**Kick-off: four-axis SCARA robot arm for heavy parts**

Customers who load machines and assemble gearboxes, pumps and battery packs need to move parts too heavy for small SCARA arms. A six-axis robot costs them too much and needs too much floor. We will build a four-axis SCARA arm for them, 100 a year.

**Work**
- Reach 1000 mm, payload 25 kg including the gripper, with its centre of gravity up to 50 mm off the tool axis. Vertical stroke 420 mm.
- Shoulder at least ±115°, elbow at least ±125°, tool ±360°.
- At least 8 m/s at the tool in horizontal travel with the tool raised, and 1.8 m/s vertically. Heavy or lowered loads may travel slower.

**Fit**
- Our existing stands have four M12 bolts on 210 x 164 mm. Two 8 mm dowels, 166 mm apart, lie 33 mm inside the rear bolt row. The arm stands at the stand's edge, so the tool may pass below the mounting face.
- Guards allow 1150 mm above the mounting face.
- At most 70 kg, the limit of the customers' workshop hoists.
- Customers' grippers clamp on a plain round 25 mm shank and need 35 mm of it. They also need twelve signal lines and two 6 mm air lines close to the tool.

**Supply and surroundings**
- 230 V single phase, with 2900 W of motors in all. The control cabinet is a separate project.
- Dry factory halls, IP40.

**Safety**
- The load must not drop when power fails. An emergency stop is category 1 to IEC 60204-1. After it, an operator standing at the tool must be able to lower the load.

**Cost**
- Works cost at most €12,000 without the cabinet, with all tooling spread over five years.

Processes and suppliers are open.

---

**What 25 kg at one metre does to the joints**

The load alone puts 25 x 9.81 x 1.0 = 245 N m on the shoulder bearing. I estimate that the arm's own weight brings this to about 495 N m. Accelerating load and quill, about 30 kg, upward at 9 m/s² adds 30 x 9 x 1.0 = 270 N m, and the 50 mm offset a little more. The shoulder bearing therefore sees nearly 790 N m. Tipping moment, more than drive torque, sizes the joints.

**Lift at the tip, not at the base**

One layout raises the whole arm on a column. It would lift about 70 kg, or 690 N before any acceleration. A sliding quill at the tip lifts 30 kg, or 294 N, and leaves the shoulder on a short, stiff base. I choose the quill.

Two links of 500 mm give the reach. The forearm runs above the upper arm, with 45 mm between them for the elbow drum and its stops.

**Flat gears that are also the bearings**

A separate gearbox and slewing bearing would make each joint taller and add seats to machine. A strain wave unit with its own crossed roller bearing does both jobs.

- **Shoulder:** the size 40 unit allows 849 N m. Size 32 allows 580 N m and would fail at 790. A 1000 W motor of 3.18 N m through 81:1 gives 205 N m after losses and 615 N m peak. With about 50 kg m² stretched out, that is 12 rad/s², so 295°/s takes about 0.4 s.
- **Elbow:** size 32 is enough here: the lever is half as long, so the same lift puts at most about half of 790, or 395 N m, on its 580. Swinging adds to this, and the controller holds the sum under 550. Its Ø142 doesn't fit in the Ø130 drum, so it hangs inside the upper arm. A 750 W motor through 50:1 gives 95 N m, 280 N m peak.

**A shaft that slides and turns**

A separate lift screw beside the quill, with its motor on top, would reach 482 + 420 + 54 + 160 = 1116 mm before coupling, bearings and cover. That leaves too little under 1150 mm. A hollow Ø25 ball screw spline is both screw and spline, and its motors can stand beside it. One nut on the forearm's deck lifts it, and one below turns it.

- **Lift:** 2.39 N m x 44/38 on a 25 mm lead gives about 620 N after losses. A 400 W motor of 1.27 N m would give 330 N, hardly more than the hanging weight. At 2.02 m/s the nut turns at 4850 rpm and the motor at 5610, under its 6000.
- **Roll:** 1.27 N m through a 16:1 planetary gearbox and a 27/22 belt gives 23 N m. The 45 N m peak is 37 N m at the gearbox, which is rated for 39.

Two Ø16 rods, tied to the shaft by bearing plates, stiffen the extended quill. Turning the shaft also screws it through the lift nut, so the controller moves both motors together.

**Motors near the elbow**

Lift and roll motors at the tip would be simplest. Set back to 202.5 and 106 mm from the elbow, with belts of 15 and 20 mm width, they save about 1.6 kg m² of some 10 about that axis. The price is two belts to tension.

**Poured base, sawn links, moulded covers**

At 100 a year, the cost aim rules out die casting and large fabrications.

- **Pedestal and cable bracket** are sand cast in A356, which asks for draft, cores and milling stock.
- **Both links** are 6063 extrusions, sawn and milled. The upper arm's 14 mm walls carry the elbow gear at the top and the shoulder hub at the bottom. The links weigh about 13 kg; the same sections in iron would add some 22 kg and break the 70 kg limit.
- **Hood and tower** are moulded in PC-ABS. The tower is 564 mm deep on a 137 mm wide mouth, too deep a draw for forming, and printing 100 a year costs more than a mould. The rubber bellows is moulded too.
- **Hub, drum, motor flange, grease cap and quill collar** are turned 6061; stops, tie plates and nut housing are milled from it. Sheet covers and panels are laser cut. The spindle is 42CrMo4, turned and ground.

Motors, gears, screw spline, belts, bearings and fittings are bought.

**Cables over the arm**

Cables through hollow gears would push each motor aside and add a belt stage to both joints. Instead the harness climbs a bracket behind the shoulder and crosses in a Ø38 conduit. Both end fittings swivel, the front one on the elbow axis, so the arch keeps its shape as the elbow turns. The cost is elbow travel: at about 143° the forearm would reach the bracket, so I stop at ±141°.

A panel in the forearm's belly holds two air outlets, a twelve-pole socket and the brake release. It is also the hatch for checking belt tension.

**When something goes wrong**

The lift brake's 2.4 N m holds about 700 N at the quill, 2.4 times the hanging weight. The roll needs a brake too, or the load would wind the shaft down through the held lift nut. The release button has a 24 V feed that no stop cuts; the load then sinks against shorted windings.

Urethane bumpers back up the software limits at shoulder and elbow. They are too small for a full-speed crash, so the controller slows both joints towards their ends. The drives also watch these speeds in a safety-rated channel of their own, and cut and short the motors if one is exceeded. Both joints' motors have safety-rated encoders for this, and the cabinet's project gets the need for such drives; both cost more.

**Assembly and service**

The shoulder motor and its flange go down into the pedestal and are screwed from below; gear, hub and upper arm follow. The forearm is bolted to the elbow drum. Each belt goes in slack, because its drive can slide 10 mm forward in its deck window. The quill is fed in from below, then stops, plates and rods are added. The harness comes next, and hood, tower, the pin holes' plugs and end caps last. Screw ports under shoulder lid and elbow lid give access to gear grease and shaft screws.

**Check against the brief**

- **Reach 1000 mm, stroke 420 mm, tool ±360°:** met, with links of 500 + 500 mm, 424 mm of travel between the lift's buffers and no hard stop on the roll.
- **Shoulder and elbow travel:** met, ±131° and ±141°.
- **25 kg, 50 mm off axis:** met at rest, with 495 + 12 = 507 of 849 N m at the shoulder bearing. The controller holds moves under 800 N m there and 550 N m at the elbow, 5 to 6% under the limits, but on an estimated arm weight; weighed parts must confirm this before release. Bending of the lowered quill is to be tested. Its shaft alone, 565 mm out of the spline nut, would bend 1.7 mm per 100 N, so the rods' help must be worked out first, and whether the side force of 660 N, given under Speed, must fall for a lowered quill.
- **Speed:** 5.15 x 1.0 + 8.55 x 0.5 = 9.4 m/s at the tool and 2.02 m/s vertically by calculation; to be tested. Heavy or lowered loads need lower speeds; with 25 kg I hold the side force to that at full shoulder speed, 25 x 5.15² x 1.0 = 660 N.
- **Height:** met, 1046 mm.
- **Mass:** met, estimated at 55 to 60 kg; to be weighed.
- **Stand:** met, bolts on 210 x 164 mm, 8 mm dowels 166 mm apart and 33 mm inside the rear row. At full stroke the tool passes 259 mm below the mounting face.
- **Gripper shank:** met, 40.5 mm free under the collar's screw heads.
- **Signal and air lines:** met, twelve poles and two 6 mm outlets within 210 mm of the tool axis.
- **Supply:** met, 1000 + 750 + 750 + 400 = 2900 W at 230 V.
- **IP40:** to be tested. Plugs close the 4 mm pin holes in both links and the hollow shaft's Ø15 bore, which the customers' grippers leave open; two screws close the pedestal's earth holes. The 1 mm gaps round the rods have no margin and must be probed. A rod off centre would let the probe in, so the floor's Ø18 holes must first shrink or get wipers.
- **Load held at power failure:** met by the brakes for a load at rest. Stopping a moving load is to be tested: at 7 m/s² it would put an estimated 820 N m on the shoulder bearing at full swing, only 3% under its limit, and about 725 N m with the arm standing. A stronger brake stops harder, so I order the lift's with 3 N m at most. That is 875 N at the quill and 7 x (875 - 294) / (700 - 294) = 10 m/s², which adds 3 x 30 x 1.0 = 90 N m. While it lowers 25 kg at full reach, the controller therefore swings at no more than a third of full speed: 725 + 90 + 95 / 9 = 826 N m, still only 3% under the limit. This costs cycle time. If the arm proves heavier, it needs a softer brake or a larger shoulder gear.
- **Category 1 stop and lowering by button:** to be tested with the cabinet, as are the watched speeds.
- **100 a year:** met, at two a week, by processes with few dedicated tools: two casting patterns, two extrusion dies and three moulds.
- **€12,000:** not costed; parts, labour and tooling spread over 500 arms are still to be priced. Sawn links, sand castings, solid-hub gears and only three moulds serve it; the safety-rated encoders count against it.

Other weak spots: safe stopping relies on the controller's speed limits, and the gearbox's catalogue sizes and the lift brake's narrow torque band need checking before an order.

design.py (build123d, millimetres) builds the pieces and their assembly, and ends with product, the parts list, where each made piece names the folder of its shop programs. Its other words: bodies: what moves as one, the first standing still; joins: how the copies of a body hold; joints: a tree, each at 0 in the pose drawn; stops: copies that meet at the end of a range; couples: gears, screws, belts and cables; cables: drawn only; order: each copy with the way it comes from, and how far; show: about six seconds of the product at work; stands: false if it is held, hung or bolted down; mounted: what a wall, door or bench holds; edge: stands at a table's edge; yearly: how many are made in a year; spec: the ratings, loads, sizes and flows of such a product; drives: what moves each axis; tools: tool points with their payload; unit: two parts of one bought reducer or screw. Part 1 of 4:

FILE: design.py
"""Four-axis SCARA robot arm: 1000 mm reach, 25 kg payload, 420 mm stroke."""

from functools import cache
from math import asin, atan2, cos, degrees, pi, radians, sin, sqrt, tan
from typing import NamedTuple

from build123d import *


# ---------------------------------------------------------------- axes and levels
UPPER_ARM, FOREARM, STROKE = 500, 500, 420
SHOULDER_RANGE, ELBOW_RANGE, ROLL_RANGE = 131, 141, 360  # at 143 the forearm would reach the cable bracket, so the elbow's stop is solid before that
SHOULDER_STOP, ELBOW_STOP, OVERTRAVEL = 138, 141.5, 2  # where the bumpers land, and the lift's room beyond each end of its stroke
COLUMN_H, ARM_Z, FOREARM_Z, TOOL_Z = 230, 279, 416, 161
ARM_H, FOREARM_H = 92, 66
ARM_TOP, DECK_Z = ARM_Z + ARM_H, FOREARM_Z + FOREARM_H

# ---------------------------------------------------------------- shop standards
PITCH = {3: 0.5, 4: 0.7, 5: 0.8, 6: 1, 8: 1.25, 10: 1.5, 12: 1, 36: 1.5, 40: 1.5}
CLEAR = {3: 3.4, 4: 4.5, 5: 5.5, 6: 6.6, 8: 9, 10: 11}
COUNTERBORE = {3: 6, 4: 7.5, 5: 9.5, 6: 11, 8: 14}
PILOT_PLAY, SLIP_PLAY, BEARING_PRESS, LEAD_IN, DRAFT = 0.04, 0.2, 0.02, 0.5, tan(radians(1))
DIAMOND_D, DIAMOND_L, DIAMOND_FITS = 5, 6, (0.02, -0.01)  # a diamond pin clocks each piloted ring; its p6 shank and its g6 head are each this long
STOP_DOWEL, STOP_DOWEL_SLIP, ZERO_PIN_D = (8, 20), 8.03, 4  # ISO 2338; a loose pin through two reamed holes sets the zero of shoulder and elbow
UP, DOWN, FORE, AFT, FAR, NEAR = (0, 0, 1), (0, 0, -1), (1, 0, 0), (-1, 0, 0), (0, 1, 0), (0, -1, 0)


class Gear(NamedTuple):
    """A hat-type strain wave unit with a crossed roller bearing; z = 0 is the flexspline's flange."""
    outer_d: float
    outer_h: float
    inner_d: float
    height: float
    teeth_d: float
    recess_d: float
    outer_circle: float
    inner_circle: float
    screw: int
    seals: tuple
    ratio: int

    @property
    def bore(self):
        return self.teeth_d - 3


class Motor(NamedTuple):
    """An AC servo motor; z = 0 is the flange's face, and the shaft points to +z."""
    frame: float
    length: float
    pilot: float
    circle: float
    screw: int
    shaft_d: float
    shaft_l: float
    key: float
    brake: float = 0


# Size 40, 80 : 1, with its circular spline as the output, which gives 81 : 1; size 32, 50 : 1, with the motor on its circular spline
SHOULDER_GEAR = Gear(170, 29, 135, 43, 102, 138, 158, 122, 6, ((140, 1.5), (106, 2)), 81)
ELBOW_GEAR = Gear(142, 24, 110, 40, 82, 114, 132, 100, 5, ((118, 1.5), (86, 2)), 50)
OUTER_SCREWS, INNER_SCREWS = 12, 16
FLEX_RIM, FLEX_RECESS, FLEX_SPIGOT = 4, 3, 2  # each unit is piloted in its thick rim, and its diaphragm stands 1 clear
# Standard 80 mm servo flanges
SHOULDER_MOTOR = Motor(80, 155, 70, 90, 6, 19, 35, 6)
ELBOW_MOTOR = SHOULDER_MOTOR._replace(length=130)
LIFT_MOTOR = SHOULDER_MOTOR._replace(length=160, brake=28)
ROLL_MOTOR = Motor(80, 98.5, 70, 90, 5, 14, 30, 5, 17)  # a flat type, braked too: the load would wind the quill down through the held screw nut
MOTOR_FLANGE, MOTOR_PILOT_H, SHAFT_SHOULDER, PLUG = 8, 3, 4, 12
# A two-stage planetary of size 064; its length runs from the motor's face to its output flange, ISO 9409-1 with a 31.5 bolt circle
GEARBOX_L, GEARBOX_D, GEARBOX_PILOT, GEARBOX_FLANGE, GEARBOX_CIRCLE, GEARBOX_RATIO = 99.5, 70, (64, 7), (86, 4), 79, 16
OUTPUT_D, OUTPUT_Z, OUTPUT_PROUD, OUTPUT_CIRCLE = 40, 19.5, 3, 31.5
ADAPTER_T, ADAPTER_CIRCLE, ADAPTER_SPIGOT = 14, 58, (46, 2)
WASHER_D, WASHER_T = 28, 4
MOTOR_SEAL_CORD, MOTOR_SEAL_STEP = 1.5, (2.05, 1.15)  # an O-ring round the pilot of each motor that closes a grease room

# ---------------------------------------------------------------- pedestal
COLUMN_D, WALL, PEDESTAL_STOCK = 172, 8, 4
FOOT_REAR, FOOT_FRONT, FOOT_W, FOOT_T, FOOT_R = -171, 88, 192, 20, 8
FOOT_BOLTS_X, FOOT_BOLTS_Y, FOOT_BOLT_D = (-148, 62), 82, 13  # M12 bolts on 210 x 164
FOOT_PADS, FOOT_PAD_H, FOOT_PAD_R, FOOT_FILLET, RELIEF_W, RELIEF_H = [(-166.5, -125.5), (46.5, 80.5)], 3, 3.5, 4, 100, 3
FOOT_SEAT_D, FOOT_SEAT_Z, FOOT_DOWEL, FOOT_DOWEL_D = 26, 20.5, (-115, 83), 8  # spot faces for ISO 7089 M12 washers
BOX_W, BOX_H, BOX_R, BOX_ROOF, BOX_BACK = 136, 215, 6, 12, 13
SEAT_D, SEAT_DEPTH, THROAT_D, THROAT_Z = 146, 12, 118, 205
PANEL_W, PANEL_H, PANEL_Z, PANEL_T, PANEL_RIM = 124, 78, 67, 3.04, 11
BASE_COVER_T, BASE_COVER_GAP, BASE_COVER_SINK = 1.21, 1.5, 4
HARNESS_W, HARNESS_H, HARNESS_Z = 34, 50, 166
REAR_WINDOWS = [(PANEL_W - 2 * PANEL_RIM, PANEL_H - 2 * PANEL_RIM + 8, 5, 0, PANEL_Z), (HARNESS_W, HARNESS_H, 8, 0, HARNESS_Z)]
EARTH_X, EARTH_Z, EARTH_PAD, EARTH_SIGN_Z, PAD_PITCH = -110, 62, (26, 17, 3), 89, 15
GAUGE_PAD, GAUGE_Z = (28, 13), 214
POST_REAR, POST_FRONT, POST_W, POST_GAP, POST_H, POST_Z, POST_R, POST_EDGE = -116, -92, 92, 36, 47, 212, 3.5, 3
POST_BRIDGE, POST_BOSS, POST_DOWEL, SHOULDER_ZERO = 20, 18, (-110, 12), (-96.5, 22.5)
POST_SCREW, BRIDGE_SCREW = (-106, 29), (-99.5, 8)  # class 12.9; the bridge's pair stands far from the rear edge, over which a blow would tip the post
POST_PAD = (POST_FRONT - POST_REAR + 4, POST_W + 12, 9.5, (POST_FRONT + POST_REAR) / 2)  # milled into the box's roof
FLANGE_CIRCLE, FLANGE_SCREWS, LEDGE_D, LEDGE_Z = 128, 6, 137, 207  # the motor flange is screwed from below, through a back-faced ledge
HUB_D, HUB_SKIRT, HUB_GAP, HUB_ROOM, HUB_SPIGOT, SPIGOT_H = 173, 2, 1, 6.5, 100, 3

# ---------------------------------------------------------------- cable bracket and conduit
BRACKET_BACK, BRACKET_TOP, BRACKET_NOSE, BRACKET_KNEE, BRACKET_CREST = -225, 526, 4, 436, -70
BRACKET_W, BRACKET_KEEL_W, BRACKET_FOOT_W, KNEE_R, BRACKET_STOCK = 60, 30, 68, 16, 2.5
BRACKET_KEEL = [(-177, 195), (-177, 402, 14), (-72, 470, 10), (-18, 470), (BRACKET_NOSE, 494)]
BRACKET_CREASE = [(-221, 195), (-221, 433, 12), (-150, 473, 110), (-17, 473), (BRACKET_NOSE, 497)]
BRACKET_FOOT = [(BRACKET_BACK, 145), (-191, 110), (FOOT_REAR, 110), (FOOT_REAR, 199), (-196, 199), (BRACKET_BACK, 217)]
BRACKET_LIP, BRACKET_LIP_T, BRACKET_EDGE, BRACKET_SCREW_Y, BRACKET_SCREW_Z = 10, 8, 2.5, 25, (155, 188)
LIP_CHAMFER = 1  # on the parting line; the draft leaves 0.4 of it at the cheeks
CHANNEL_W, CHANNEL_FLOOR_W, CHANNEL_ROOF = 38, 20, 10
CHANNEL_FLOOR = [(-186, 215), (-186, 405), (-74, 477), (-21, 477), (-3, 497)]
CHANNEL_LEDGE = [(-216, 215), (-216, 428), (-125, 480), (-22, 480), (-3, 500)]
SADDLE_Z, SADDLE_SEAT = 275, 1.5
COVER_T, COVER_W, COVER_Z, COVER_END, COVER_SCREW_Y = 1.21, 57, 226, 8, 24.5
SLOPE = degrees(atan2(BRACKET_TOP - BRACKET_KNEE, BRACKET_CREST - BRACKET_BACK))
SLOPE_L = (BRACKET_CREST - BRACKET_BACK) / cos(radians(SLOPE))
SWIVEL_X, SWIVEL_H, SWIVEL_RISE, SWIVEL_ANGLE, SWIVEL_L = -24, 7, 17, 45, 62
CONDUIT_D, FITTING_D, FITTING_BORE, FITTING_THREAD, FITTING_SOCKET, FITTING_L = 38, 51, 28, 36, 18, 31

# ---------------------------------------------------------------- links
ARM_REAR, ARM_FRONT, ARM_WALL, ARM_CAP_SCREWS = -101, 591, 14, (77.5, 5.5)
ARM_SIDE = [(82, 0, 4), (88, 31), (88, ARM_H - 31), (82, ARM_H, 4)]
ARM_ROOM = [(77, ARM_WALL, 3), (81, 33), (81, ARM_H - 33), (77, ARM_H - ARM_WALL, 3)]
FOREARM_REAR, FOREARM_FRONT, FLOOR_T, DECK_T, FOREARM_CAP_SCREWS = -76, 561, 12, 8, (66, 5)
FOREARM_SIDE = [(70, 0, 3), (73, 15), (73, FOREARM_H - 15), (70, FOREARM_H, 3)]
FOREARM_ROOM = [(64, FLOOR_T, 3), (68, 17), (68, 49), (58, FOREARM_H - DECK_T, 3)]
CAP_T = 1.9
LID, LID_R, LID_EDGE, LID_SCREWS, LID_POCKET = (166, 146, 10), 10, 5, (70, 60), (134, 5)
SHOULDER_WINDOW_D, ELBOW_WINDOW_D, NECK_D, GEAR_SEAT = 138, 146, 114, 2
ELBOW_LID, ELBOW_LID_R, ELBOW_LID_SCREWS, ELBOW_LID_SINK = 152, 14, 66, 2
ELBOW_GEAR_Z = ARM_TOP - ARM_WALL + GEAR_SEAT - ELBOW_GEAR.outer_h
GREASE_CAP_T = 9
DRUM_D, DRUM_GAP, DRUM_SINK = 130, 1, 2
DRUM_Z = ELBOW_GEAR_Z + ELBOW_GEAR.height
DRUM_BORE, DRUM_FLOOR, DRUM_CIRCLE, SHAFT_HOLE = 111, 16, 120, 44
DRUM_H = FOREARM_Z + DRUM_SINK - DRUM_Z
MOTOR_WELL_D, ELBOW_WINDOW, WINDOW_NECK = 108, (114, 114, 20), (40, 50, 10, 60)
USER_X, USER_Y, USER_PANEL, USER_WINDOW, USER_SCREWS = 335, 37, (132, 56, 10), (104, 42, 10), (59, 20)  # a hatch in the forearm's belly, where both belts can be plucked
USER_PITCH, USER_ROW = 26, 11
LINE_TIE_X, LINE_TIE_Y, LINE_TIE_DROP = 178, (44.7, 57.8), 32  # holds the tool's lines off the belts


class Block(NamedTuple):
    """A bumper block under a link: it lies between two radii about the axis, and its bumpers stand proud of its sides."""
    inner_r: float
    outer_r: float
    width: float
    height: float
    bumper: tuple
    proud: float
    screws: list
    sink: float
    dowel: tuple


SHOULDER_BLOCK = Block(88, 119, 62, 51, (99, -36), 6, [(101, -8), (101, 8)], 13, (101, 22))
ELBOW_BLOCK = Block(67, 110, 62, 41, (89, -24), 2, [(77, 0), (96, 0)], 11, (92, 13))
BUMPER_D = 25
BUMPER_T, BUMPER_SEAT, BUMPER_POCKET = 12, 2, 26  # its screw's head lies under the block's face
WEDGE_FRONT, WEDGE_REAR, WEDGE_W, WEDGE_H = -67, -108, 76, 39
WEDGE_SCREW, WEDGE_DOWEL, ELBOW_ZERO = (-96, 20), (-82, 12), (-71.5, 0)

# ---------------------------------------------------------------- covers: side outlines as (x, z, radius); half widths as (at the origin, loss along x, loss along z)
HOOD_WALL, TOWER_WALL, RIM_WALL, BOSS_D, TAB_T = 3.5, 3.2, 2.6, 7, 4
RIM_W, RIM_H, RIM_SCREW_Y, NOTCH_W, NOTCH_Z = 137, 16, 64.3, 11, 10
HOOD_RIDGE = [(-72, -20), (-46, 118, 18), (41, 173, 40), (258, 195, 44), (266, -20)]
HOOD_PANEL = [(-61, -20), (-25, 113, 42), (55, 147, 150), (242, 169, 24), (253, -20)]
HOOD_WIDTHS, HOOD_BLENDS, HOOD_RIM, HOOD_SCREWS_X = ((46, 0, 0.02), (61.5, 0, 0.02)), (12, 9), [(263, RIM_W / 2, 14), (-67, RIM_W / 2, 14)], (-51, 97, 246)
HOOD_SCOOP = (-78, 230, 31, 1.8)
HOOD_WELL, WELL_GAP = [(32, 110), (32.5, 138), (40, 153), (40.5, 162), (49, 178)], 0.8  # (r, z) of the well in which the conduit's fitting swings round the elbow axis
WELL_BLEND, WELL_ROOT = 8, 2  # radii of the well's steps, and of the inside corner where it meets the roof; its lip has one wall more
TOWER_RIDGE = [(-116, -20), (-85, 577, 28), (-18, 549, 200), (37, 508, 55), (51, -20)]
TOWER_PANEL = [(-101, -20), (-74, 549, 14), (-28, 528, 100), (10, 482, 90), (33, -20)]
TOWER_WIDTHS, TOWER_BLENDS, TOWER_RIM = ((40, 0.06, 0.02), (62.4, 0.06, 0.014)), (18, 12), [(45, 40, 8), (31, RIM_W / 2, 12), (-108, RIM_W / 2, 10), (-120, 45, 10)]
TOWER_PLINTH, TOWER_CREASE = 48, [(-64, 64, 45), (-54, 540)]
TOWER_RECESS = 2.6  # as deep as the draft allows
TOWER_HEEL = [(-78, 63, 8), (-107, 67, 9), (-119, 44.5, 9)]
TOWER_SCREW_X, TOWER_TAB = 20, (-124, 22)


# ---------------------------------------------------------------- belts and what stands on the deck
class Belt(NamedTuple):
    """An HTD belt and its two pulleys, the motor's first; z is its lower edge, and the grooves are those of ISO 13050."""
    pitch: float
    length: float
    width: float
    z: float
    teeth: tuple
    pitch_line: float
    back: float
    groove_r: float
    depth: float
    flank: float
    tip_r: float

    def tip_d(self, pulley):
        return round(self.teeth[pulley] * self.pitch / pi - 2 * self.pitch_line, 2)

    @property
    def centres(self):
        straight, step = self.length - sum(self.teeth) * self.pitch / 2, (self.teeth[1] - self.teeth[0]) * self.pitch / pi
        return round((straight + sqrt(straight ** 2 - 2 * step ** 2)) / 4, 1)


MOTOR_END, QUILL_END = 0, 1
LIFT_BELT = Belt(5, 800, 15, 457.5, (38, 44), 0.57, 1.7, 1.6, 2.16, 6, 0.48)
ROLL_BELT = Belt(8, 984, 20, 433, (22, 27), 0.69, 2.2, 2.7, 3.5, 11, 0.87)
PULLEY_LIP, LIP_T, LIP_GAP, BAND_SPARE = 2.5, 1.5, 0.3, 0.4  # the shafts stand upright, so the quill's pulleys have a flange under the belt
LIFT_X, ROLL_X = FOREARM - LIFT_BELT.centres, FOREARM - ROLL_BELT.centres
LIFT_PLATE, LIFT_PLATE_T, LIFT_SLOTS, SLOT_TRAVEL = [(41, 55, 6), (-10, 55, 6), (-10, 41, 3), (-41, 41, 6)], 6.35, [(30, 47), (2, 47)], 6
BELT_SLACK, ROLL_WINDOW_D, LIFT_WINDOW_D = 10, 94, 67  # unscrewed, each drive slides this far forward in its window, so that its pulley's flange passes through the belt
MOUNT_D, MOUNT_POCKET, MOUNT_DROP, MOUNT_FLOOR, MOUNT_RIM = 93, 87, 9.5, 8, 1
MOUNT_WINGS, MOUNT_T, MOUNT_SLOTS = [(36, 56, 5), (-30, 56, 5)], 6, [(26, 50), (-21, 50)]
JACK_BAR, JACK_BAR_X, JACK_BAR_SCREW_Y, JACK_Y, JACK_Z, JACK_L = (12, 110), 152, 39, 47, 4, 20
SUPPORT_T, SUPPORT_R, SUPPORT_W, SUPPORT_FRONT, SUPPORT_FORK = 9.53, 36, 108, 73, (48, 33)
PILLAR, PILLAR_AF, PILLAR_L, PILLAR_STUD = (64, 47), 13, 100, 8
SUPPORT_TOP = PILLAR_L + SUPPORT_T
INLET_Z, INLET_ANGLE = 142, 30

# ---------------------------------------------------------------- quill
SHAFT_D, SHAFT_BORE, LEAD = 25, 15, 25
COLLAR_D, COLLAR_STEP, COLLAR_NOSE_D, COLLAR_H = 86, 24, 71, 52
COLLAR_SPIGOT, COLLAR_SPIGOT_H, COLLAR_CIRCLE, COLLAR_LAND = 67, 5, 76, 57
SPINDLE_BEARING, SPINDLE_BEARING_Z = (40, 62, 12), (389, 409)  # 7908, back to back
SPLINE_NUT_D, SPLINE_NUT_Z, SPLINE_NUT_L = 40, 306, 72
NUT_FLANGE_D, NUT_FLANGE_T, NUT_CIRCLE, NUT_PILOT = 60, 9, 50, 34
SPINDLE_Z, SPINDLE_TOP, SPINDLE_BORE, SPINDLE_SHOULDER = SPLINE_NUT_Z + SPLINE_NUT_L, 452.5, 27, 44
JOURNAL_D = SPINDLE_BEARING[0] + 0.01  # k5
KEY, KEY_Z, KEY_DEPTH = (6, 16), 429.5, 3.5  # DIN 6885 A 6 x 6 x 16
LOCK_D, LOCK_T, LOCK_Z, LOCK_CIRCLE = 54, 10.5, 441, 47  # M40 x 1.5
LOCK_LIP, LOCK_SLIT, LOCK_ROOT, LOCK_SCREW_ANGLE = 3, 1, 3, 20
SCREW_NUT_Z, SCREW_NUT_L, SCREW_NUT_D, SCREW_NUT_CIRCLE = 473, 54, 51, 40
RING_D, RING_H, RING_FLANGE_D, RING_FLANGE_T, RING_CIRCLE = 66, 26, 84, 6, 76
HOUSING, HOUSING_H, HOUSING_SCREWS = [(44, 24, 12), (24, 52, 8), (-44, 60, 20), (-67, 60, 15)], 30, [(18, 44), (-57, 15)]
ROD_D, ROD_X, ROD_Y, ROD_SOCKET, ROD_HOLE, BUSHING = 16, -52, 45, 10, 18, (24, 30)
PLATE_NOTCH = (-28, 12)
PLATE_Z, PLATE_T, PLATE_R, PLATE_LOBE = 222, 18, 31, 12
TIE_BEARING, TIE_LAND = (SHAFT_D, 37, 7), 34  # 6805
TIE_SEAT_D, TIE_SEAT_Z = TIE_BEARING[1] - BEARING_PRESS, PLATE_Z + PLATE_T - 2 * TIE_BEARING[2]
CLAMP_D, CLAMP_T, CLAMP_SLIT, CLAMP_R, SPACER_T, SPACER_BOSS = 41, 11, 1.5, 16.5, 10.5, (28.5, 4.7)
CLIP_T, CLIP_D, CLIP_GROOVE, CLIP_SLOT = 1.2, 31, 23.9, 1.3  # DIN 471
SHIM = (25.1, 29, 1)
BUFFER_D, BUFFER_T, GRIP = 38, 10, 0.4
STOP_D, STOP_T, STOP_GROOVE, STOP_SLIT, STOP_SCREW_X, STOP_HEAD = 40, 8, 22, 1, 15.5, 5  # two-piece collars that sit in grooves of the shaft
TOP_PLATE_T, TOP_PLATE_R, TOP_PLATE_LOBE = 10, 21.5, 8
ROD_CHAMFER, ROD_FLATS = 0.5, (14, 10)
BUFFER_Z = (SPLINE_NUT_Z - OVERTRAVEL - BUFFER_T, SCREW_NUT_Z + SCREW_NUT_L + STROKE + OVERTRAVEL)
STOP_Z = (BUFFER_Z[0] - STOP_T, BUFFER_Z[1] + BUFFER_T)
TOP_PLATE_Z = STOP_Z[1] + STOP_T + SHIM[2]
SHAFT_L, ROD_L = TOP_PLATE_Z + TOP_PLATE_T + 2 - TOOL_Z, TOP_PLATE_Z - (PLATE_Z + PLATE_T - ROD_SOCKET)
CLIP_Z = (PLATE_Z + PLATE_T + 0.3, TOP_PLATE_Z + TIE_BEARING[2] + 0.1)  # the lower one leaves play for the rods' length
BELLOWS_Z = CLIP_Z[0] + CLIP_T
BELLOWS = [(17, 0), (17, 7), (31.5, 17.5), (14.8, 31), (31.5, 49), (21.8, 56.5), (21.8, SPLINE_NUT_Z - BELLOWS_Z)]
BELLOWS_WALL = 1.5


# ---------------------------------------------------------------- connector plate, seen from behind, from its middle
class Socket(NamedTuple):
    """A square flange receptacle to MIL-DTL-26482."""
    spot: tuple
    d: float
    flange: float
    screws: float


POWER_SOCKET, SIGNAL_SOCKET = Socket((-29, 8), 38.1, 42.9, 34.9), Socket((31, 13), 31.75, 36.5, 29.4)  # shell sizes 24 and 20
SOCKETS = (POWER_SOCKET, SIGNAL_SOCKET)
EARTH_STUD, *UNIONS, LAMP = [(x, -24) for x in (-42, -4, 20, 44)]
LOCK_WASHER, LUG_T, LUG_L = (5.3, 10, 0.6), 0.8, 16  # DIN 6798 A washer
BOARD, BOARD_T, BOARD_X, BOARD_SCREWS, STANDOFF_L = (50, 54), 1.6, -122, (21, 23), 12  # on the base cover, just inside the connector plate's window
CELL_Y, CELL_HOLE_PITCH = 3, 16.95  # holder for a 2/3 A cell
UNION_THREAD, UNION_AF, UNION_L = 12, 14, 16  # M12 x 1
*AIR_OUTLETS, USER_SOCKET, BUTTON = [(USER_PITCH * (k - 1.5), USER_ROW) for k in range(4)]  # on the user panel, from its middle


# ================================================================ patterns and features
def ring(circle, count, z=0, start=0, x=0):
    return [(x + circle / 2 * cos(radians(start + 360 * k / count)), circle / 2 * sin(radians(start + 360 * k / count)), z) for k in range(count)]


def corners(a, b):
    return [(a, b), (-a, b), (-a, -b), (a, -b)]


def both_sides(half):
    """A closed outline from its half on the side of positive first coordinate."""
    return half + [(-p[0], *p[1:]) for p in half[::-1]]


def about_x(half):
    """A closed outline from its half on the side of positive y."""
    return half + [(p[0], -p[1], *p[2:]) for p in half[::-1]]


def inset(points, d):
    """The corners of a clockwise outline, moved inward by d."""
    out = []
    for before, p, after in zip(points[-1:] + points[:-1], points, points[1:] + points[:1]):
        m, n = (Vector(b[1] - a[1], a[0] - b[0]).normalized() for a, b in ((before, p), (p, after)))
        move = (m + n) * (d / (1 + m.dot(n)))
        out.append((p[0] + move.X, p[1] + move.Y, p[2] - d if len(p) > 2 else 0))
    return out


def outline(points):
    """A sketch through (u, v) or (u, v, radius) corners."""
    with BuildSketch() as sketch:
        Polygon(*[p[:2] for p in points], align=None)
        for u, v, *radius in points:
            if radius and radius[0]:
                fillet(sketch.vertices().sort_by_distance((u, v, 0))[0], radius[0])
    return sketch.sketch


def oblong(length, width, radius, x=0, y=0):
    return outline([(x + u, y + v, radius) for u, v in corners(length / 2, width / 2)])


def prism(sketch, start, end, plane=Plane.XY, mode=Mode.ADD):
    extrude(plane.offset(start) * sketch, amount=end - start, dir=plane.z_dir, mode=mode)


def turned(profile, mode=Mode.ADD):
    revolve(Plane.XZ * outline(profile), Axis.Z, mode=mode)


def disc(d, start, end, spots=((0, 0),), plane=Plane.XY, mode=Mode.ADD):
    with Locations(*[plane.location * Pos(p[0], p[1], (start + end) / 2) for p in spots]):
        Cylinder(d / 2, abs(end - start), mode=mode)


def bore(d, start, end, spots=((0, 0),), plane=Plane.XY):
    disc(d, start, end, spots, plane, Mode.SUBTRACT)


def block(x, y, z, mode=Mode.ADD):
    with Locations((sum(x) / 2, sum(y) / 2, sum(z) / 2)):
        Box(abs(x[1] - x[0]), abs(y[1] - y[0]), abs(z[1] - z[0]), mode=mode)


def seat(d, mouth, floor, x=0):
    """A round seat with a lead-in at its mouth."""
    bore(d, mouth, floor, [(x, 0)])
    lead_in(d, mouth, 1 if floor > mouth else -1, [(x, 0)])


def lead_in(d, mouth, way, spots):
    radii = (d / 2 + LEAD_IN, d / 2)[::way]
    with Locations(*[(p[0], p[1], mouth + way * LEAD_IN / 2) for p in spots]):
        Cone(*radii, LEAD_IN, mode=Mode.SUBTRACT)


def broken(profile):
    """A turned profile; a corner written (r, z, c) is chamfered by c."""
    out = []
    for before, p, after in zip(profile[-1:] + profile[:-1], profile, profile[1:] + profile[:1]):
        if len(p) == 2:
            out.append(p)
            continue
        for other in (before, after):
            step = (Vector(other[:2]) - Vector(p[:2])).normalized() * p[2]
            out.append((p[0] + step.X, p[1] + step.Y))
    return out


class Holes(NamedTuple):
    """Like holes: their mouths, the way that the drill goes, and their sizes."""
    spots: list
    way: tuple
    d: float
    depth: float
    thread: bool = False
    through: bool = True
    counterbore: tuple = ()
    countersink: float = 0
    flat: bool = False
    ream: bool = False

    @property
    def core(self):
        return round(self.d - (PITCH[self.d] if self.thread else 0.2), 1) if self.thread or self.ream else self.d

    @property
    def drilled(self):
        return self.depth + (0 if self.through else 1.6 * PITCH[self.d] if self.thread else 0.6 * self.ream)

    @property
    def mouths(self):
        return [Plane(spot, z_dir=-Vector(self.way)).location for spot in self.spots]

    @property
    def seats(self):
        """Where the heads of the screws bear."""
        return [mouth * Pos(0, 0, -self.counterbore[1] if self.counterbore else 0) for mouth in self.mouths]


def tapped(size, spots, way, depth, through=False, flat=False):
    return Holes(spots, way, size, depth, True, through, flat=flat)


def clearance(size, spots, way, depth, sink=0):
    return Holes(spots, way, CLEAR[size], depth, counterbore=(COUNTERBORE[size], sink) if sink else ())


def reamed(d, spots, way, depth, through=False):
    return Holes(spots, way, d, depth, through=through, ream=True)


def drill(*sets):
    top = (Align.CENTER, Align.CENTER, Align.MAX)
    for holes in sets:
        with Locations(*holes.mouths):
            Cylinder(holes.d / 2, holes.depth, align=top, mode=Mode.SUBTRACT)
            if holes.drilled > holes.depth:
                Cylinder(holes.core / 2, holes.drilled, align=top, mode=Mode.SUBTRACT)
            if holes.counterbore:
                Cylinder(holes.counterbore[0] / 2, holes.counterbore[1], align=top, mode=Mode.SUBTRACT)
            if holes.countersink:
                Cone(0, holes.countersink / 2, holes.countersink / 2, align=top, mode=Mode.SUBTRACT)


def level(spots, z):
    return [(p[0], p[1], z) for p in spots]


def clocking(circle, z, way, through=0, x=0, side=1):
    """The diamond pin's hole in a bolt circle; blind ones keep it captive."""
    return reamed(DIAMOND_D, [(x, side * circle / 2, z)], way, through or DIAMOND_L, bool(through))


def stop_dowels(spot, z, way, through=0, x=0):
    """A stop's two dowels are pressed into blind holes, and slip into the through holes of the other piece, which are reamed oversize."""
    return reamed(STOP_DOWEL_SLIP if through else STOP_DOWEL[0], [(x + u, v, z) for u, v in about_x([spot])], way, through or STOP_DOWEL[1] / 2 + 1, bool(through))


def landing(b, angle, x=None, y=None):
    """A point, at this x or y, of the plane on which a block's bumper lands flat when its link has turned by the angle."""
    c, s, face = cos(radians(angle)), sin(radians(angle)), b.width / 2 + b.proud
    return (x, (face + x * s) / c) if y is None else ((y * c - face) / s, y)


# ================================================================ pedestal
FOOT_BOLTS = [(x, side * FOOT_BOLTS_Y) for x in FOOT_BOLTS_X for side in (1, -1)]
PANEL_SCREWS = corners(PANEL_W / 2 - 5, PANEL_H / 2 - 5)
BASE_SCREWS = about_x([(FOOT_REAR + 20, (BOX_W - WALL) / 2), *[p[:2] for p in ring(COLUMN_D - WALL, 5, start=36)[:2]]])
BRACKET_SCREWS = [(side * BRACKET_SCREW_Y, z) for z in BRACKET_SCREW_Z for side in (1, -1)]
PEDESTAL_HOLES = {
    "foot": Holes(level(FOOT_BOLTS, 0), UP, FOOT_BOLT_D, FOOT_SEAT_Z),
    "foot dowels": reamed(FOOT_DOWEL_D, level(about_x([FOOT_DOWEL]), 0), UP, FOOT_T, True),
    "cover": tapped(3, level(BASE_SCREWS, BASE_COVER_SINK), UP, 6),
    "gear": tapped(6, ring(SHOULDER_GEAR.outer_circle, OUTER_SCREWS, COLUMN_H, 15), DOWN, 14),
    "gear dowel": clocking(SHOULDER_GEAR.outer_circle, COLUMN_H, DOWN),
    "flange": clearance(4, ring(FLANGE_CIRCLE, FLANGE_SCREWS, COLUMN_H - SEAT_DEPTH), DOWN, COLUMN_H - SEAT_DEPTH - THROAT_Z),
    "post": tapped(8, level(about_x([POST_SCREW, BRIDGE_SCREW]), POST_Z), DOWN, POST_BOSS + 1, True),
    "post dowels": stop_dowels(POST_DOWEL, POST_Z, DOWN),
    "bracket": tapped(6, [(FOOT_REAR, y, z) for y, z in BRACKET_SCREWS], FORE, BOX_BACK + 2, True),
    "panel": tapped(4, [(FOOT_REAR, y, PANEL_Z + z) for y, z in PANEL_SCREWS], FORE, 8.2),
    "earth": tapped(4, [(EARTH_X + side * PAD_PITCH / 2, -BOX_W / 2 - EARTH_PAD[2], EARTH_Z) for side in (1, -1)], FAR, WALL + EARTH_PAD[2] + 1, True),
    "gauge": tapped(4, [(FOOT_FRONT, side * PAD_PITCH / 2, GAUGE_Z) for side in (1, -1)], AFT, 8),
}


def drafted(points, width):
    """A side outline (x, z), clockwise, drawn out to both sides of the parting y = 0 with draft."""
    rim = inset(points, DRAFT * width / 2)
    loft([Plane.XZ.offset(y) * outline(p) for y, p in ((-width / 2, rim), (0, points), (width / 2, rim))], ruled=True)


def pedestal_blank():
    """The outside of the casting; stock lies on the sole, the top and the rear face."""
    low, rear, top = -PEDESTAL_STOCK, FOOT_REAR - PEDESTAL_STOCK, COLUMN_H + PEDESTAL_STOCK
    with BuildPart() as box:
        drafted([(rear, low), (rear, BOX_H), (0, BOX_H), (0, low)], BOX_W)
        fillet([e for e in box.edges() if abs(e.center().Y) > BOX_W / 2 - 1 and e.center().Z > BOX_H - 2], BOX_R)
    with BuildPart() as foot:
        drafted([(rear, low), (rear, FOOT_T + 1), (FOOT_FRONT + 10, FOOT_T + 1), (FOOT_FRONT + 10, low)], FOOT_W)
    with BuildPart() as front:  # the foot's front face, in which the column's blend runs out
        drafted([(rear - 10, low - 10), (rear - 10, top + 10), (FOOT_FRONT + 1, top + 10), (FOOT_FRONT + 1, low - 10)], FOOT_W)
        fillet([e for e in front.edges() if abs(e.center().Y) > FOOT_W / 2 - 1 and e.center().X > FOOT_FRONT - 3], FOOT_R)
    with BuildPart() as column:
        drafted([(-COLUMN_D, 1), (-COLUMN_D, top), (COLUMN_D, top), (COLUMN_D, 1)], COLUMN_D + 2)
        disc(COLUMN_D, 0, 2 * COLUMN_H, mode=Mode.INTERSECT)
    with BuildPart() as blank:
        add([box.part, column.part])
        fillet([e for e in blank.edges().filter_by(Axis.Z, tolerance=2) if abs(abs(e.center().Y) - BOX_W / 2) < 0.1 and e.center().X > -COLUMN_D / 2 and e.length > BOX_H / 2], 10)
        add(foot.part)
        fillet([e for e in blank.edges() if abs(e.center().Z - FOOT_T) < 1.1 and BOX_W / 2 - 0.1 < abs(e.center().Y) < FOOT_W / 2 - 3 and FOOT_REAR < e.center().X < FOOT_FRONT - 12], FOOT_FILLET)
        add(front.part, mode=Mode.INTERSECT)
        for x0, x1 in FOOT_PADS:
            drafted([(x0, FOOT_T / 2), (x0, FOOT_T + 1 + FOOT_PAD_H, FOOT_PAD_R), (x1, FOOT_T + 1 + FOOT_PAD_H, FOOT_PAD_R), (x1, FOOT_T / 2)], FOOT_W)
        x, (w, h) = FOOT_FRONT, GAUGE_PAD
        drafted([(x - 8, GAUGE_Z - h / 2), (x - 8, GAUGE_Z + h / 2), (x, GAUGE_Z + h / 2), (x, GAUGE_Z - h / 2)], w)
        extrude(Plane.XZ.offset(BOX_W / 2) * oblong(*EARTH_PAD[:2], 3, EARTH_X, EARTH_Z), amount=EARTH_PAD[2], dir=NEAR, taper=5)
        fillet(blank.faces().filter_by(Axis.Y).sort_by_distance((EARTH_X, -BOX_W / 2, EARTH_SIGN_Z))[0].inner_wires()[0].edges(), 2)
        with BuildSketch(Plane.XZ.offset(BOX_W / 2)):  # the raised earth sign
            with Locations((EARTH_X, EARTH_SIGN_Z)):
                Circle(14)
                Circle(12, mode=Mode.SUBTRACT)
                for length, height, z in ((2, 10, 4), (16, 2, -1), (10, 2, -4.5), (4, 2, -8)):
                    with Locations((0, z)):
                        Rectangle(length, height)
        extrude(amount=0.6)
    return blank.part


def pedestal_room():
    """What the core leaves free: the column, the box, and the windows in its rear face."""
    r, half, roof, rear = COLUMN_D / 2 - WALL, BOX_W / 2 - WALL, BOX_H - BOX_ROOF, FOOT_REAR + BOX_BACK
    with BuildPart() as room:
        prism(outline([(-half, -30), (half, -30), (half, roof, 8), (-half, roof, 8)]), rear, -30, Plane.YZ)
        boss = [(POST_REAR - 4, POST_Z - POST_BOSS, 4), (0, POST_Z - POST_BOSS), (0, BOX_H), (POST_REAR - 20, BOX_H)]
        prism(outline(boss), -BOX_W / 2, BOX_W / 2, Plane.XZ, Mode.SUBTRACT)
        turned([(0, -30), (r, -30), (r, THROAT_Z, 10), (THROAT_D / 2, THROAT_Z), (THROAT_D / 2, COLUMN_H + 30), (0, COLUMN_H + 30)])
        fillet([e for e in room.edges().filter_by(Axis.Z) if abs(e.center().Y) > half - 0.1 and e.center().X < 0], 5)
        for window in REAR_WINDOWS:
            prism(oblong(*window), FOOT_REAR - 30, FOOT_REAR + BOX_BACK + 5, Plane.YZ)
    return room.part


def base_plan(gap=0, rear=FOOT_REAR + 2):
    """The outline of column and box."""
    with BuildSketch() as plan:
        Circle(COLUMN_D / 2 + gap)
        add(oblong(-rear, BOX_W + 2 * gap, 0, rear / 2))
    return plan.sketch


def make_pedestal():
    blank, room = pedestal_blank(), pedestal_room()
    with BuildPart() as part:
        add(blank)
        add(room, mode=Mode.SUBTRACT)
        block((FOOT_REAR, 2 * FOOT_FRONT), (-FOOT_W, FOOT_W), (0, COLUMN_H), Mode.INTERSECT)
        block((FOOT_REAR, FOOT_FRONT + 2), (-RELIEF_W / 2, RELIEF_W / 2), (0, RELIEF_H), Mode.SUBTRACT)
        prism(base_plan(BASE_COVER_GAP, FOOT_REAR), 0, BASE_COVER_SINK, mode=Mode.SUBTRACT)
        prism(oblong(*POST_PAD), POST_Z, COLUMN_H, mode=Mode.SUBTRACT)
        bore(FOOT_SEAT_D, FOOT_SEAT_Z, 2 * FOOT_T, FOOT_BOLTS)
        seat(SEAT_D, COLUMN_H, COLUMN_H - SEAT_DEPTH)
        bore(LEDGE_D, THROAT_Z - 1, LEDGE_Z)
        drill(*PEDESTAL_HOLES.values())
    return part.part


POST_HOLES = [clearance(8, level(about_x([POST_SCREW]), POST_H), DOWN, POST_H, 9), stop_dowels(POST_DOWEL, POST_BRIDGE, DOWN, POST_BRIDGE), reamed(ZERO_PIN_D, level([SHOULDER_ZERO], POST_H), DOWN, 12),
              clearance(8, level(about_x([BRIDGE_SCREW]), POST_BRIDGE), DOWN, POST_BRIDGE)]
POST_SIDE = [(*p, POST_R) for p in (landing(SHOULDER_BLOCK, SHOULDER_STOP, x=POST_FRONT), landing(SHOULDER_BLOCK, SHOULDER_STOP, y=POST_W / 2), (POST_REAR, POST_W / 2))]


def horn_plan(side):
    return outline([(x, side * y, r) for x, y, r in [(POST_FRONT, POST_GAP / 2, POST_R), *POST_SIDE, (POST_REAR, POST_GAP / 2, POST_R)][::side]])


def make_shoulder_post():
    """Two horns on one dowelled foot; each is bevelled so that its bumper lands flat."""
    with BuildPart() as part:
        prism(outline(about_x(POST_SIDE)), 0, POST_BRIDGE)
        for side in (1, -1):
            prism(horn_plan(side), POST_BRIDGE, POST_H)
        fillet([e for face in part.faces().group_by(Axis.Z)[-1] for e in face.edges()], POST_EDGE)
        drill(*POST_HOLES)
    return part.part


# ================================================================ cable bracket
def on_slope(along, y, lift=0):
    """A point on the bracket's sloping back, measured from the knee."""
    c, s = cos(radians(SLOPE)), sin(radians(SLOPE))
    return (BRACKET_BACK + along * c - lift * s, y, BRACKET_KNEE + along * s + lift * c)


INTO_SLOPE = (sin(radians(SLOPE)), 0, -cos(radians(SLOPE)))
COVER_SCREWS_Z, COVER_SCREWS_ALONG = (COVER_Z + 10, BRACKET_KNEE - 28), (SLOPE_L - COVER_END - 22,)
BRACKET_HOLES = {
    "foot": Holes([(BRACKET_BACK, y, z) for y, z in BRACKET_SCREWS], FORE, CLEAR[6], FOOT_REAR - BRACKET_BACK, countersink=13.7),
    "swivel": tapped(FITTING_THREAD, [(SWIVEL_X, 0, BRACKET_TOP)], DOWN, CHANNEL_ROOF + 1, True, True),
    "back": tapped(3, [(BRACKET_BACK, side * COVER_SCREW_Y, z) for z in COVER_SCREWS_Z for side in (1, -1)], FORE, 6),
    "slope": tapped(3, [on_slope(s, side * COVER_SCREW_Y) for s in COVER_SCREWS_ALONG for side in (1, -1)], INTO_SLOPE, 6),
    "saddle": tapped(3, [(CHANNEL_FLOOR[0][0], 0, SADDLE_Z)], FORE, 5.4),
}


def bracket_back(stock=0):
    """Top and back of the bracket, from the crest down to the knee."""
    rise = stock * tan(radians(SLOPE / 2))
    return [(BRACKET_CREST - rise, BRACKET_TOP + stock), (BRACKET_BACK - stock, BRACKET_KNEE + stock * tan(radians(45 - SLOPE / 2)), KNEE_R + stock)]


def bracket_blank():
    """The casting's outside: flat cheeks that taper from a crease to a narrow keel. Stock lies on the back, the top and the foot's face."""
    def side(front, y):
        points = [*front, (BRACKET_NOSE, BRACKET_TOP + stock), *bracket_back(stock), (BRACKET_BACK - stock, front[0][1])][::-1]
        return Plane.XZ.offset(y) * outline(inset(points, DRAFT * abs(y)))

    stock, w, k = BRACKET_STOCK, BRACKET_W / 2, BRACKET_KEEL_W / 2
    crest, under = bracket_back(stock)[0], BRACKET_TOP - BRACKET_LIP_T
    with BuildPart() as ends:  # the foot and the lip, with rounded edges
        drafted([(x + stock * ((x == FOOT_REAR) - (x == BRACKET_BACK)), z + stock * (x == BRACKET_BACK)) for x, z in BRACKET_FOOT[::-1]], BRACKET_FOOT_W)
        drafted([(crest[0] - (crest[1] - under) / tan(radians(SLOPE)), under), crest, (BRACKET_LIP, crest[1]), (BRACKET_LIP, under)], BRACKET_FOOT_W)
        fillet([e for e in ends.edges() if abs(e.center().Y) > BRACKET_FOOT_W / 2 - 0.1], BRACKET_EDGE)
    with BuildPart() as blank:
        loft([side(*row) for row in ((BRACKET_CREASE, -w), (BRACKET_KEEL, -k), (BRACKET_KEEL, 0), (BRACKET_KEEL, k), (BRACKET_CREASE, w))], ruled=True)
        add(ends.part)
    return blank.part


def bracket_envelope():
    """What the milled back and top leave of the casting, seen from the side."""
    low, edge, front = BRACKET_FOOT[2][1] - 2, BRACKET_LIP - LIP_CHAMFER, BRACKET_LIP + 2
    return Plane.XZ * outline([(BRACKET_BACK, low), *bracket_back()[::-1], (edge, BRACKET_TOP), (front, BRACKET_TOP + edge - front), (front, BRACKET_KNEE), (FOOT_REAR + 10, low)])


def bracket_room():
    """The cable channel, open at the back, and its elbow through the foot."""
    roof, out = BRACKET_TOP - CHANNEL_ROOF, BRACKET_BACK - 25
    mouth = on_slope(SLOPE_L - COVER_END - 14, 0)[::2]

    def side(floor, y):
        back = [(floor[-1][0], roof), (mouth[0] + 8, roof - 2), on_slope(SLOPE_L - COVER_END - 14, 0, 25)[::2], (out, BRACKET_KNEE + 14), (out, COVER_Z + 4), (BRACKET_BACK + 7, COVER_Z + 4), (BRACKET_BACK + 7, floor[0][1])]
        return Plane.XZ.offset(y) * outline([*floor, *back])

    w, k, low, high = CHANNEL_W / 2, CHANNEL_FLOOR_W / 2, HARNESS_Z - HARNESS_H / 2, HARNESS_Z + HARNESS_H / 2
    with BuildPart() as room:
        loft([side(CHANNEL_LEDGE, -w), side(CHANNEL_FLOOR, -k), side(CHANNEL_FLOOR, k), side(CHANNEL_LEDGE, w)], ruled=True)
        elbow = [(BRACKET_BACK + 7, low, 30), (FOOT_REAR + 25, low), (FOOT_REAR + 25, high), (-188, high, 6), (-188, 222), (BRACKET_BACK + 7, 222)]
        prism(outline(elbow), -HARNESS_W / 2 + 2, HARNESS_W / 2 - 2, Plane.XZ)
    return room.part


def make_cable_bracket():
    blank, room = bracket_blank(), bracket_room()
    with BuildPart() as part:
        add(blank)
        extrude(bracket_envelope(), amount=BRACKET_FOOT_W, both=True, mode=Mode.INTERSECT)
        block((FOOT_REAR, 0), (-BRACKET_FOOT_W, BRACKET_FOOT_W), (0, BOX_H), Mode.SUBTRACT)
        add(room, mode=Mode.SUBTRACT)
        drill(*BRACKET_HOLES.values())
    return part.part


COVER_HOLES = [Holes([tuple(Vector(p) - Vector(h.way) * COVER_T) for p in h.spots], h.way, CLEAR[3] + 0.4, COVER_T) for h in (BRACKET_HOLES["back"], BRACKET_HOLES["slope"])]


def make_bracket_cover():
    end, t = SLOPE_L - COVER_END, COVER_T
    side = [(BRACKET_BACK, COVER_Z), (BRACKET_BACK, BRACKET_KNEE, KNEE_R), on_slope(end, 0)[::2], on_slope(end, 0, t)[::2], bracket_back(t)[1], (BRACKET_BACK - t, COVER_Z)]
    with BuildPart() as part:
        prism(outline(side), -COVER_W / 2, COVER_W / 2, Plane.XZ)
        drill(*COVER_HOLES)
    return part.part


# ================================================================ links
def cap_spots(screws, height):
    return [(y, height / 2 + z) for y, z in corners(screws[0], height / 2 - screws[1])]


def end_holes(screws, height, rear, front):
    return {name: tapped(4, [(x, y, z) for y, z in cap_spots(screws, height)], way, 10) for name, x, way in (("rear", rear, FORE), ("front", front, AFT))}


ARM_SEAT_Z = ARM_H - ARM_WALL + GEAR_SEAT
ARM_HOLES = {
    "hub": clearance(6, ring(SHOULDER_GEAR.inner_circle, INNER_SCREWS, 0, 11.25), UP, ARM_WALL),
    "hub dowel": clocking(SHOULDER_GEAR.inner_circle, 0, UP, side=-1),
    "zero": reamed(ZERO_PIN_D, level([SHOULDER_ZERO], 0), UP, ARM_WALL, True),
    "block": tapped(8, level(SHOULDER_BLOCK.screws, 0), UP, ARM_WALL, True),
    "block dowels": stop_dowels(SHOULDER_BLOCK.dowel, 0, UP, ARM_WALL),
    "gear dowel": clocking(ELBOW_GEAR.outer_circle, ARM_SEAT_Z, UP, x=UPPER_ARM),
    "gear": tapped(5, ring(ELBOW_GEAR.outer_circle, OUTER_SCREWS, ARM_SEAT_Z, 15, UPPER_ARM), UP, 8.3),
    "elbow lid": tapped(4, [(UPPER_ARM + x, y, ELBOW_LID_SINK) for x, y in corners(ELBOW_LID_SCREWS, ELBOW_LID_SCREWS)], UP, ARM_WALL - ELBOW_LID_SINK, True),
    "lid": tapped(4, level(corners(*LID_SCREWS), ARM_H), DOWN, ARM_WALL, True),
    "wedge": tapped(8, [(UPPER_ARM + x, y, ARM_H) for x, y in about_x([WEDGE_SCREW])], DOWN, ARM_WALL, True),
    "wedge dowels": stop_dowels(WEDGE_DOWEL, ARM_H, DOWN, ARM_WALL, UPPER_ARM),
    **end_holes(ARM_CAP_SCREWS, ARM_H, ARM_REAR, ARM_FRONT),
}


def make_upper_arm():
    """An extrusion; the origin is on the shoulder axis, at the underside."""
    with BuildPart() as part:
        prism(outline(both_sides(ARM_SIDE)), ARM_REAR, ARM_FRONT, Plane.YZ)
        prism(outline(both_sides(ARM_ROOM)), ARM_REAR, ARM_FRONT, Plane.YZ, Mode.SUBTRACT)
        seat(HUB_SPIGOT, 0, ARM_WALL)
        bore(SHOULDER_WINDOW_D, ARM_H, ARM_H - ARM_WALL)
        prism(oblong(ELBOW_LID + 1, ELBOW_LID + 1, ELBOW_LID_R, UPPER_ARM), 0, ELBOW_LID_SINK, mode=Mode.SUBTRACT)
        bore(ELBOW_WINDOW_D, 0, ARM_WALL, [(UPPER_ARM, 0)])
        seat(ELBOW_GEAR.outer_d + PILOT_PLAY, ARM_H - ARM_WALL, ARM_SEAT_Z, UPPER_ARM)
        bore(NECK_D, ARM_H - ARM_WALL, ARM_H, [(UPPER_ARM, 0)])
        drill(*ARM_HOLES.values())
    return part.part

DRUM_SCREWS = [p for start in (30, 45, 60) for p in ring(DRUM_CIRCLE, 4, start=start)]
RODS = [(ROD_X, ROD_Y), (ROD_X, -ROD_Y)]
HOOD_SCREWS = [(x, side * RIM_SCREW_Y) for x in HOOD_SCREWS_X for side in (1, -1)]
TOWER_SCREWS = [(x, side * y) for x, y in ((TOWER_SCREW_X, RIM_SCREW_Y), TOWER_TAB) for side in (1, -1)]
DECK_SCREWS = [*[(ROLL_X + x, y) for x, y in about_x(MOUNT_SLOTS)], *[(LIFT_X + x, y) for x, y in about_x(LIFT_SLOTS)], *[(FOREARM + x, y) for x, y in about_x(HOUSING_SCREWS)]]
TIE_W, TIE_T = 4.8, 1.3
FOREARM_HOLES = {
    "drum": clearance(5, level(DRUM_SCREWS, 0), UP, FLOOR_T),
    "drum dowel": clocking(DRUM_CIRCLE, DRUM_SINK, UP, FLOOR_T - DRUM_SINK),
    "zero": reamed(ZERO_PIN_D, level([ELBOW_ZERO], 0), UP, FLOOR_T, True),
    "block": tapped(8, level(ELBOW_BLOCK.screws, 0), UP, FLOOR_T, True),
    "block dowels": stop_dowels(ELBOW_BLOCK.dowel, 0, UP, FLOOR_T),
    "collar": clearance(4, ring(COLLAR_CIRCLE, 8, 0, 22.5, FOREARM), UP, FLOOR_T),
    "floor rods": Holes([(FOREARM + x, y, 0) for x, y in RODS], UP, ROD_HOLE, FLOOR_T),
    "user panel": tapped(4, [(USER_X + x, USER_Y + y, PANEL_T) for x, y in corners(*USER_SCREWS)], UP, FLOOR_T - PANEL_T, True),
    "deck rods": Holes([(FOREARM + x, y, FOREARM_H) for x, y in RODS], DOWN, ROD_HOLE, DECK_T),
    "deck": tapped(5, level(DECK_SCREWS, FOREARM_H), DOWN, DECK_T, True),
    "pillars": tapped(8, level(about_x([PILLAR]), FOREARM_H), DOWN, DECK_T, True),
    "jack bar": tapped(6, level(about_x([(JACK_BAR_X, JACK_BAR_SCREW_Y)]), FOREARM_H), DOWN, DECK_T, True),
    "line tie": Holes([(LINE_TIE_X, y + side * TIE_T / 2, FOREARM_H) for y, side in zip(LINE_TIE_Y, (-1, 1))], DOWN, 5.5, DECK_T + 3.5),
    "rims": tapped(3, level(HOOD_SCREWS + [(FOREARM + x, y) for x, y in TOWER_SCREWS[:2]], FOREARM_H), DOWN, 8),
    "tab": tapped(3, [(FOREARM + x, y, FOREARM_H) for x, y in TOWER_SCREWS[2:]], DOWN, DECK_T, True),
    **end_holes(FOREARM_CAP_SCREWS, FOREARM_H, FOREARM_REAR, FOREARM_FRONT),
}


def drive_window(d, x):
    """Room in the deck for a drive, from the rear end of its slots to where its belt is slack."""
    with BuildSketch() as window:
        SlotCenterPoint((x + (BELT_SLACK - SLOT_TRAVEL / 2) / 2, 0), (x + BELT_SLACK, 0), d)
    return window.sketch


def make_forearm():
    """An extrusion; the origin is on the elbow axis, at the underside."""
    with BuildPart() as part:
        prism(outline(both_sides(FOREARM_SIDE)), FOREARM_REAR, FOREARM_FRONT, Plane.YZ)
        prism(outline(both_sides(FOREARM_ROOM)), FOREARM_REAR, FOREARM_FRONT, Plane.YZ, Mode.SUBTRACT)
        seat(DRUM_D, 0, DRUM_SINK)
        bore(MOTOR_WELL_D, 0, FLOOR_T)
        seat(COLLAR_SPIGOT, 0, FLOOR_T, FOREARM)
        seat(RING_FLANGE_D, FOREARM_H, FOREARM_H - DECK_T, FOREARM)
        for window in (oblong(*ELBOW_WINDOW), oblong(*WINDOW_NECK), drive_window(ROLL_WINDOW_D, ROLL_X), drive_window(LIFT_WINDOW_D, LIFT_X)):
            prism(window, FOREARM_H - DECK_T, FOREARM_H, mode=Mode.SUBTRACT)
        prism(oblong(USER_PANEL[0] + 1, USER_PANEL[1] + 1, USER_PANEL[2], USER_X, USER_Y), 0, PANEL_T, mode=Mode.SUBTRACT)
        prism(oblong(*USER_WINDOW, USER_X, USER_Y), 0, FLOOR_T, mode=Mode.SUBTRACT)
        drill(*FOREARM_HOLES.values())
    return part.part


ARM_CAP_HOLES = clearance(4, level(cap_spots(ARM_CAP_SCREWS, ARM_H), CAP_T), DOWN, CAP_T)
FOREARM_CAP_HOLES = clearance(4, level(cap_spots(FOREARM_CAP_SCREWS, FOREARM_H), CAP_T), DOWN, CAP_T)
ELBOW_LID_HOLES = clearance(4, level(corners(ELBOW_LID_SCREWS, ELBOW_LID_SCREWS), CAP_T), DOWN, CAP_T)
BASE_COVER_HOLES = clearance(3, level(BASE_SCREWS, 0), UP, BASE_COVER_T)
STANDOFF_HOLES = Holes([(BOARD_X + x, y, 0) for x, y in corners(*BOARD_SCREWS)], UP, 4.2, BASE_COVER_T)
LID_HOLES = Holes(level(corners(*LID_SCREWS), LID[2]), DOWN, CLEAR[4], LID[2], countersink=9.2)


def flat_piece(sketch, thickness, *holes):
    with BuildPart() as part:
        prism(sketch, 0, thickness)
        drill(*holes)
    return part.part


def make_arm_cap():
    return flat_piece(outline(both_sides(ARM_SIDE)), CAP_T, ARM_CAP_HOLES)


def make_forearm_cap():
    return flat_piece(outline(both_sides(FOREARM_SIDE)), CAP_T, FOREARM_CAP_HOLES)


def make_elbow_lid():
    return flat_piece(oblong(ELBOW_LID, ELBOW_LID, ELBOW_LID_R), CAP_T, ELBOW_LID_HOLES)


def make_base_cover():
    return flat_piece(base_plan(), BASE_COVER_T, BASE_COVER_HOLES, STANDOFF_HOLES)


def make_shoulder_lid():
    with BuildPart() as part:
        prism(oblong(*LID[:2], LID_R), 0, LID[2])
        fillet(part.faces().sort_by(Axis.Z)[-1].edges(), LID_EDGE)
        bore(LID_POCKET[0], 0, LID_POCKET[1])
        drill(LID_HOLES)
    return part.part


# ================================================================ hard stops
def block_plan(b):
    with BuildSketch() as plan:
        with Locations((b.outer_r, 0)):
            Rectangle(2 * b.outer_r, b.width)
        Circle(b.outer_r, mode=Mode.INTERSECT)
        Circle(b.inner_r, mode=Mode.SUBTRACT)
        fillet(plan.vertices(), 2)
    return plan.sketch


def block_holes(b):
    """Screws, dowels, and the two bumpers' pockets."""
    (x, z), sunk = b.bumper, BUMPER_T - b.proud
    pockets = [tapped(5, [(x, side * b.width / 2, z)], (0, -side, 0), sunk + 7.5)._replace(counterbore=(BUMPER_POCKET, sunk)) for side in (-1, 1)]
    return [clearance(8, level(b.screws, -b.height), UP, b.height, b.sink), stop_dowels(b.dowel, 0, DOWN), *pockets]


def bumper_block(b):
    with BuildPart() as part:
        prism(block_plan(b), -b.height, 0)
        drill(*block_holes(b))
    return part.part


def make_shoulder_block():
    return bumper_block(SHOULDER_BLOCK)


def make_elbow_block():
    return bumper_block(ELBOW_BLOCK)


WEDGE = [(*p, 2) for p in (landing(ELBOW_BLOCK, ELBOW_STOP, x=WEDGE_FRONT), landing(ELBOW_BLOCK, ELBOW_STOP, y=WEDGE_W / 2), (WEDGE_REAR, WEDGE_W / 2))]
WEDGE_HOLES = [clearance(8, level(about_x([WEDGE_SCREW]), WEDGE_H), DOWN, WEDGE_H, 11), reamed(ZERO_PIN_D, level([ELBOW_ZERO], WEDGE_H), DOWN, 12), stop_dowels(WEDGE_DOWEL, 0, UP)]


def make_elbow_post():
    """A dowelled wedge; the bumpers land flat on its flanks."""
    with BuildPart() as part:
        prism(outline(about_x(WEDGE)), 0, WEDGE_H)
        chamfer(part.faces().sort_by(Axis.Z)[-1].edges(), LEAD_IN)
        drill(*WEDGE_HOLES)
    return part.part


# ================================================================ covers
def leaning(width, side):
    """A cover's side plane; its sketch coordinates are x and z."""
    half, along, up = width
    return Plane((0, side * half, 0), x_dir=(1, -side * along, 0), z_dir=(-side * along, -1, -side * up))


def cover_body(ridge, panel, widths, blends, wall=0):
    """A crest between two side panels, joined by blended facets; with a wall, the room inside."""
    ridge_w, panel_w = (widths[0][0] - 0.45 * wall, *widths[0][1:]), (widths[1][0] - wall, *widths[1][1:])
    ridge, panel = outline(inset(ridge, wall)).face(), outline(inset(panel, 0.45 * wall)).face()
    sections = [leaning(panel_w, -1) * panel, leaning(ridge_w, -1) * ridge, leaning(ridge_w, 1) * ridge, leaning(panel_w, 1) * panel]
    with BuildPart() as body:
        loft(sections, ruled=True)
        for rims, radius in ((sections[1:3], blends[0]), (sections[::3], blends[1])):
            fillet([e for e in body.edges() if e.bounding_box().max.Z > 0 and any(rim.outer_wire().distance_to(e @ 0.5) < 0.001 for rim in rims)], radius - wall)
        split(bisect_by=Plane.XY.offset(-1 if wall else 0))
    return body.part


HOOD_HOLES = clearance(3, level(HOOD_SCREWS, NOTCH_Z), DOWN, NOTCH_Z)
TOWER_HOLES = [clearance(3, level(TOWER_SCREWS[:2], NOTCH_Z), DOWN, NOTCH_Z), clearance(3, level(TOWER_SCREWS[2:], TAB_T), DOWN, TAB_T)]


def cover_rim(plan, height, edge, spots=(), wall=0):
    """A drafted rim with a notch for each screw's head; with a wall, the room under it, round the screws' bosses."""
    with BuildPart() as rim:
        extrude(outline(inset(about_x(plan)[::-1], wall)[::-1]), amount=height - wall, taper=1)
        fillet(rim.faces().sort_by(Axis.Z)[-1].edges(), edge if not wall else 1)
        for x, y in spots:
            side = 1 if y > 0 else -1
            notch = oblong(NOTCH_W + 2 * wall, 2 * NOTCH_W + 3 * wall, 4 + wall, x, y + side * (NOTCH_W - 3.4))
            extrude(Plane.XY.offset(NOTCH_Z - wall) * notch, amount=height, taper=-1, mode=Mode.SUBTRACT)
            if wall:
                extrude(oblong(BOSS_D + 1, 2 * BOSS_D, 3, x, y + side * (BOSS_D / 2 + 0.6)), amount=NOTCH_Z, taper=-1, mode=Mode.SUBTRACT)
    return rim.part


def cover_pins(*sets):
    """The covers' screw holes, a little long to allow for shrinkage."""
    with BuildPart() as pins:
        for holes in sets:
            with BuildSketch():
                with Locations(*[p[:2] for p in holes.spots]):
                    SlotCenterToCenter(1, holes.d)
            extrude(amount=holes.depth)
    return pins.part
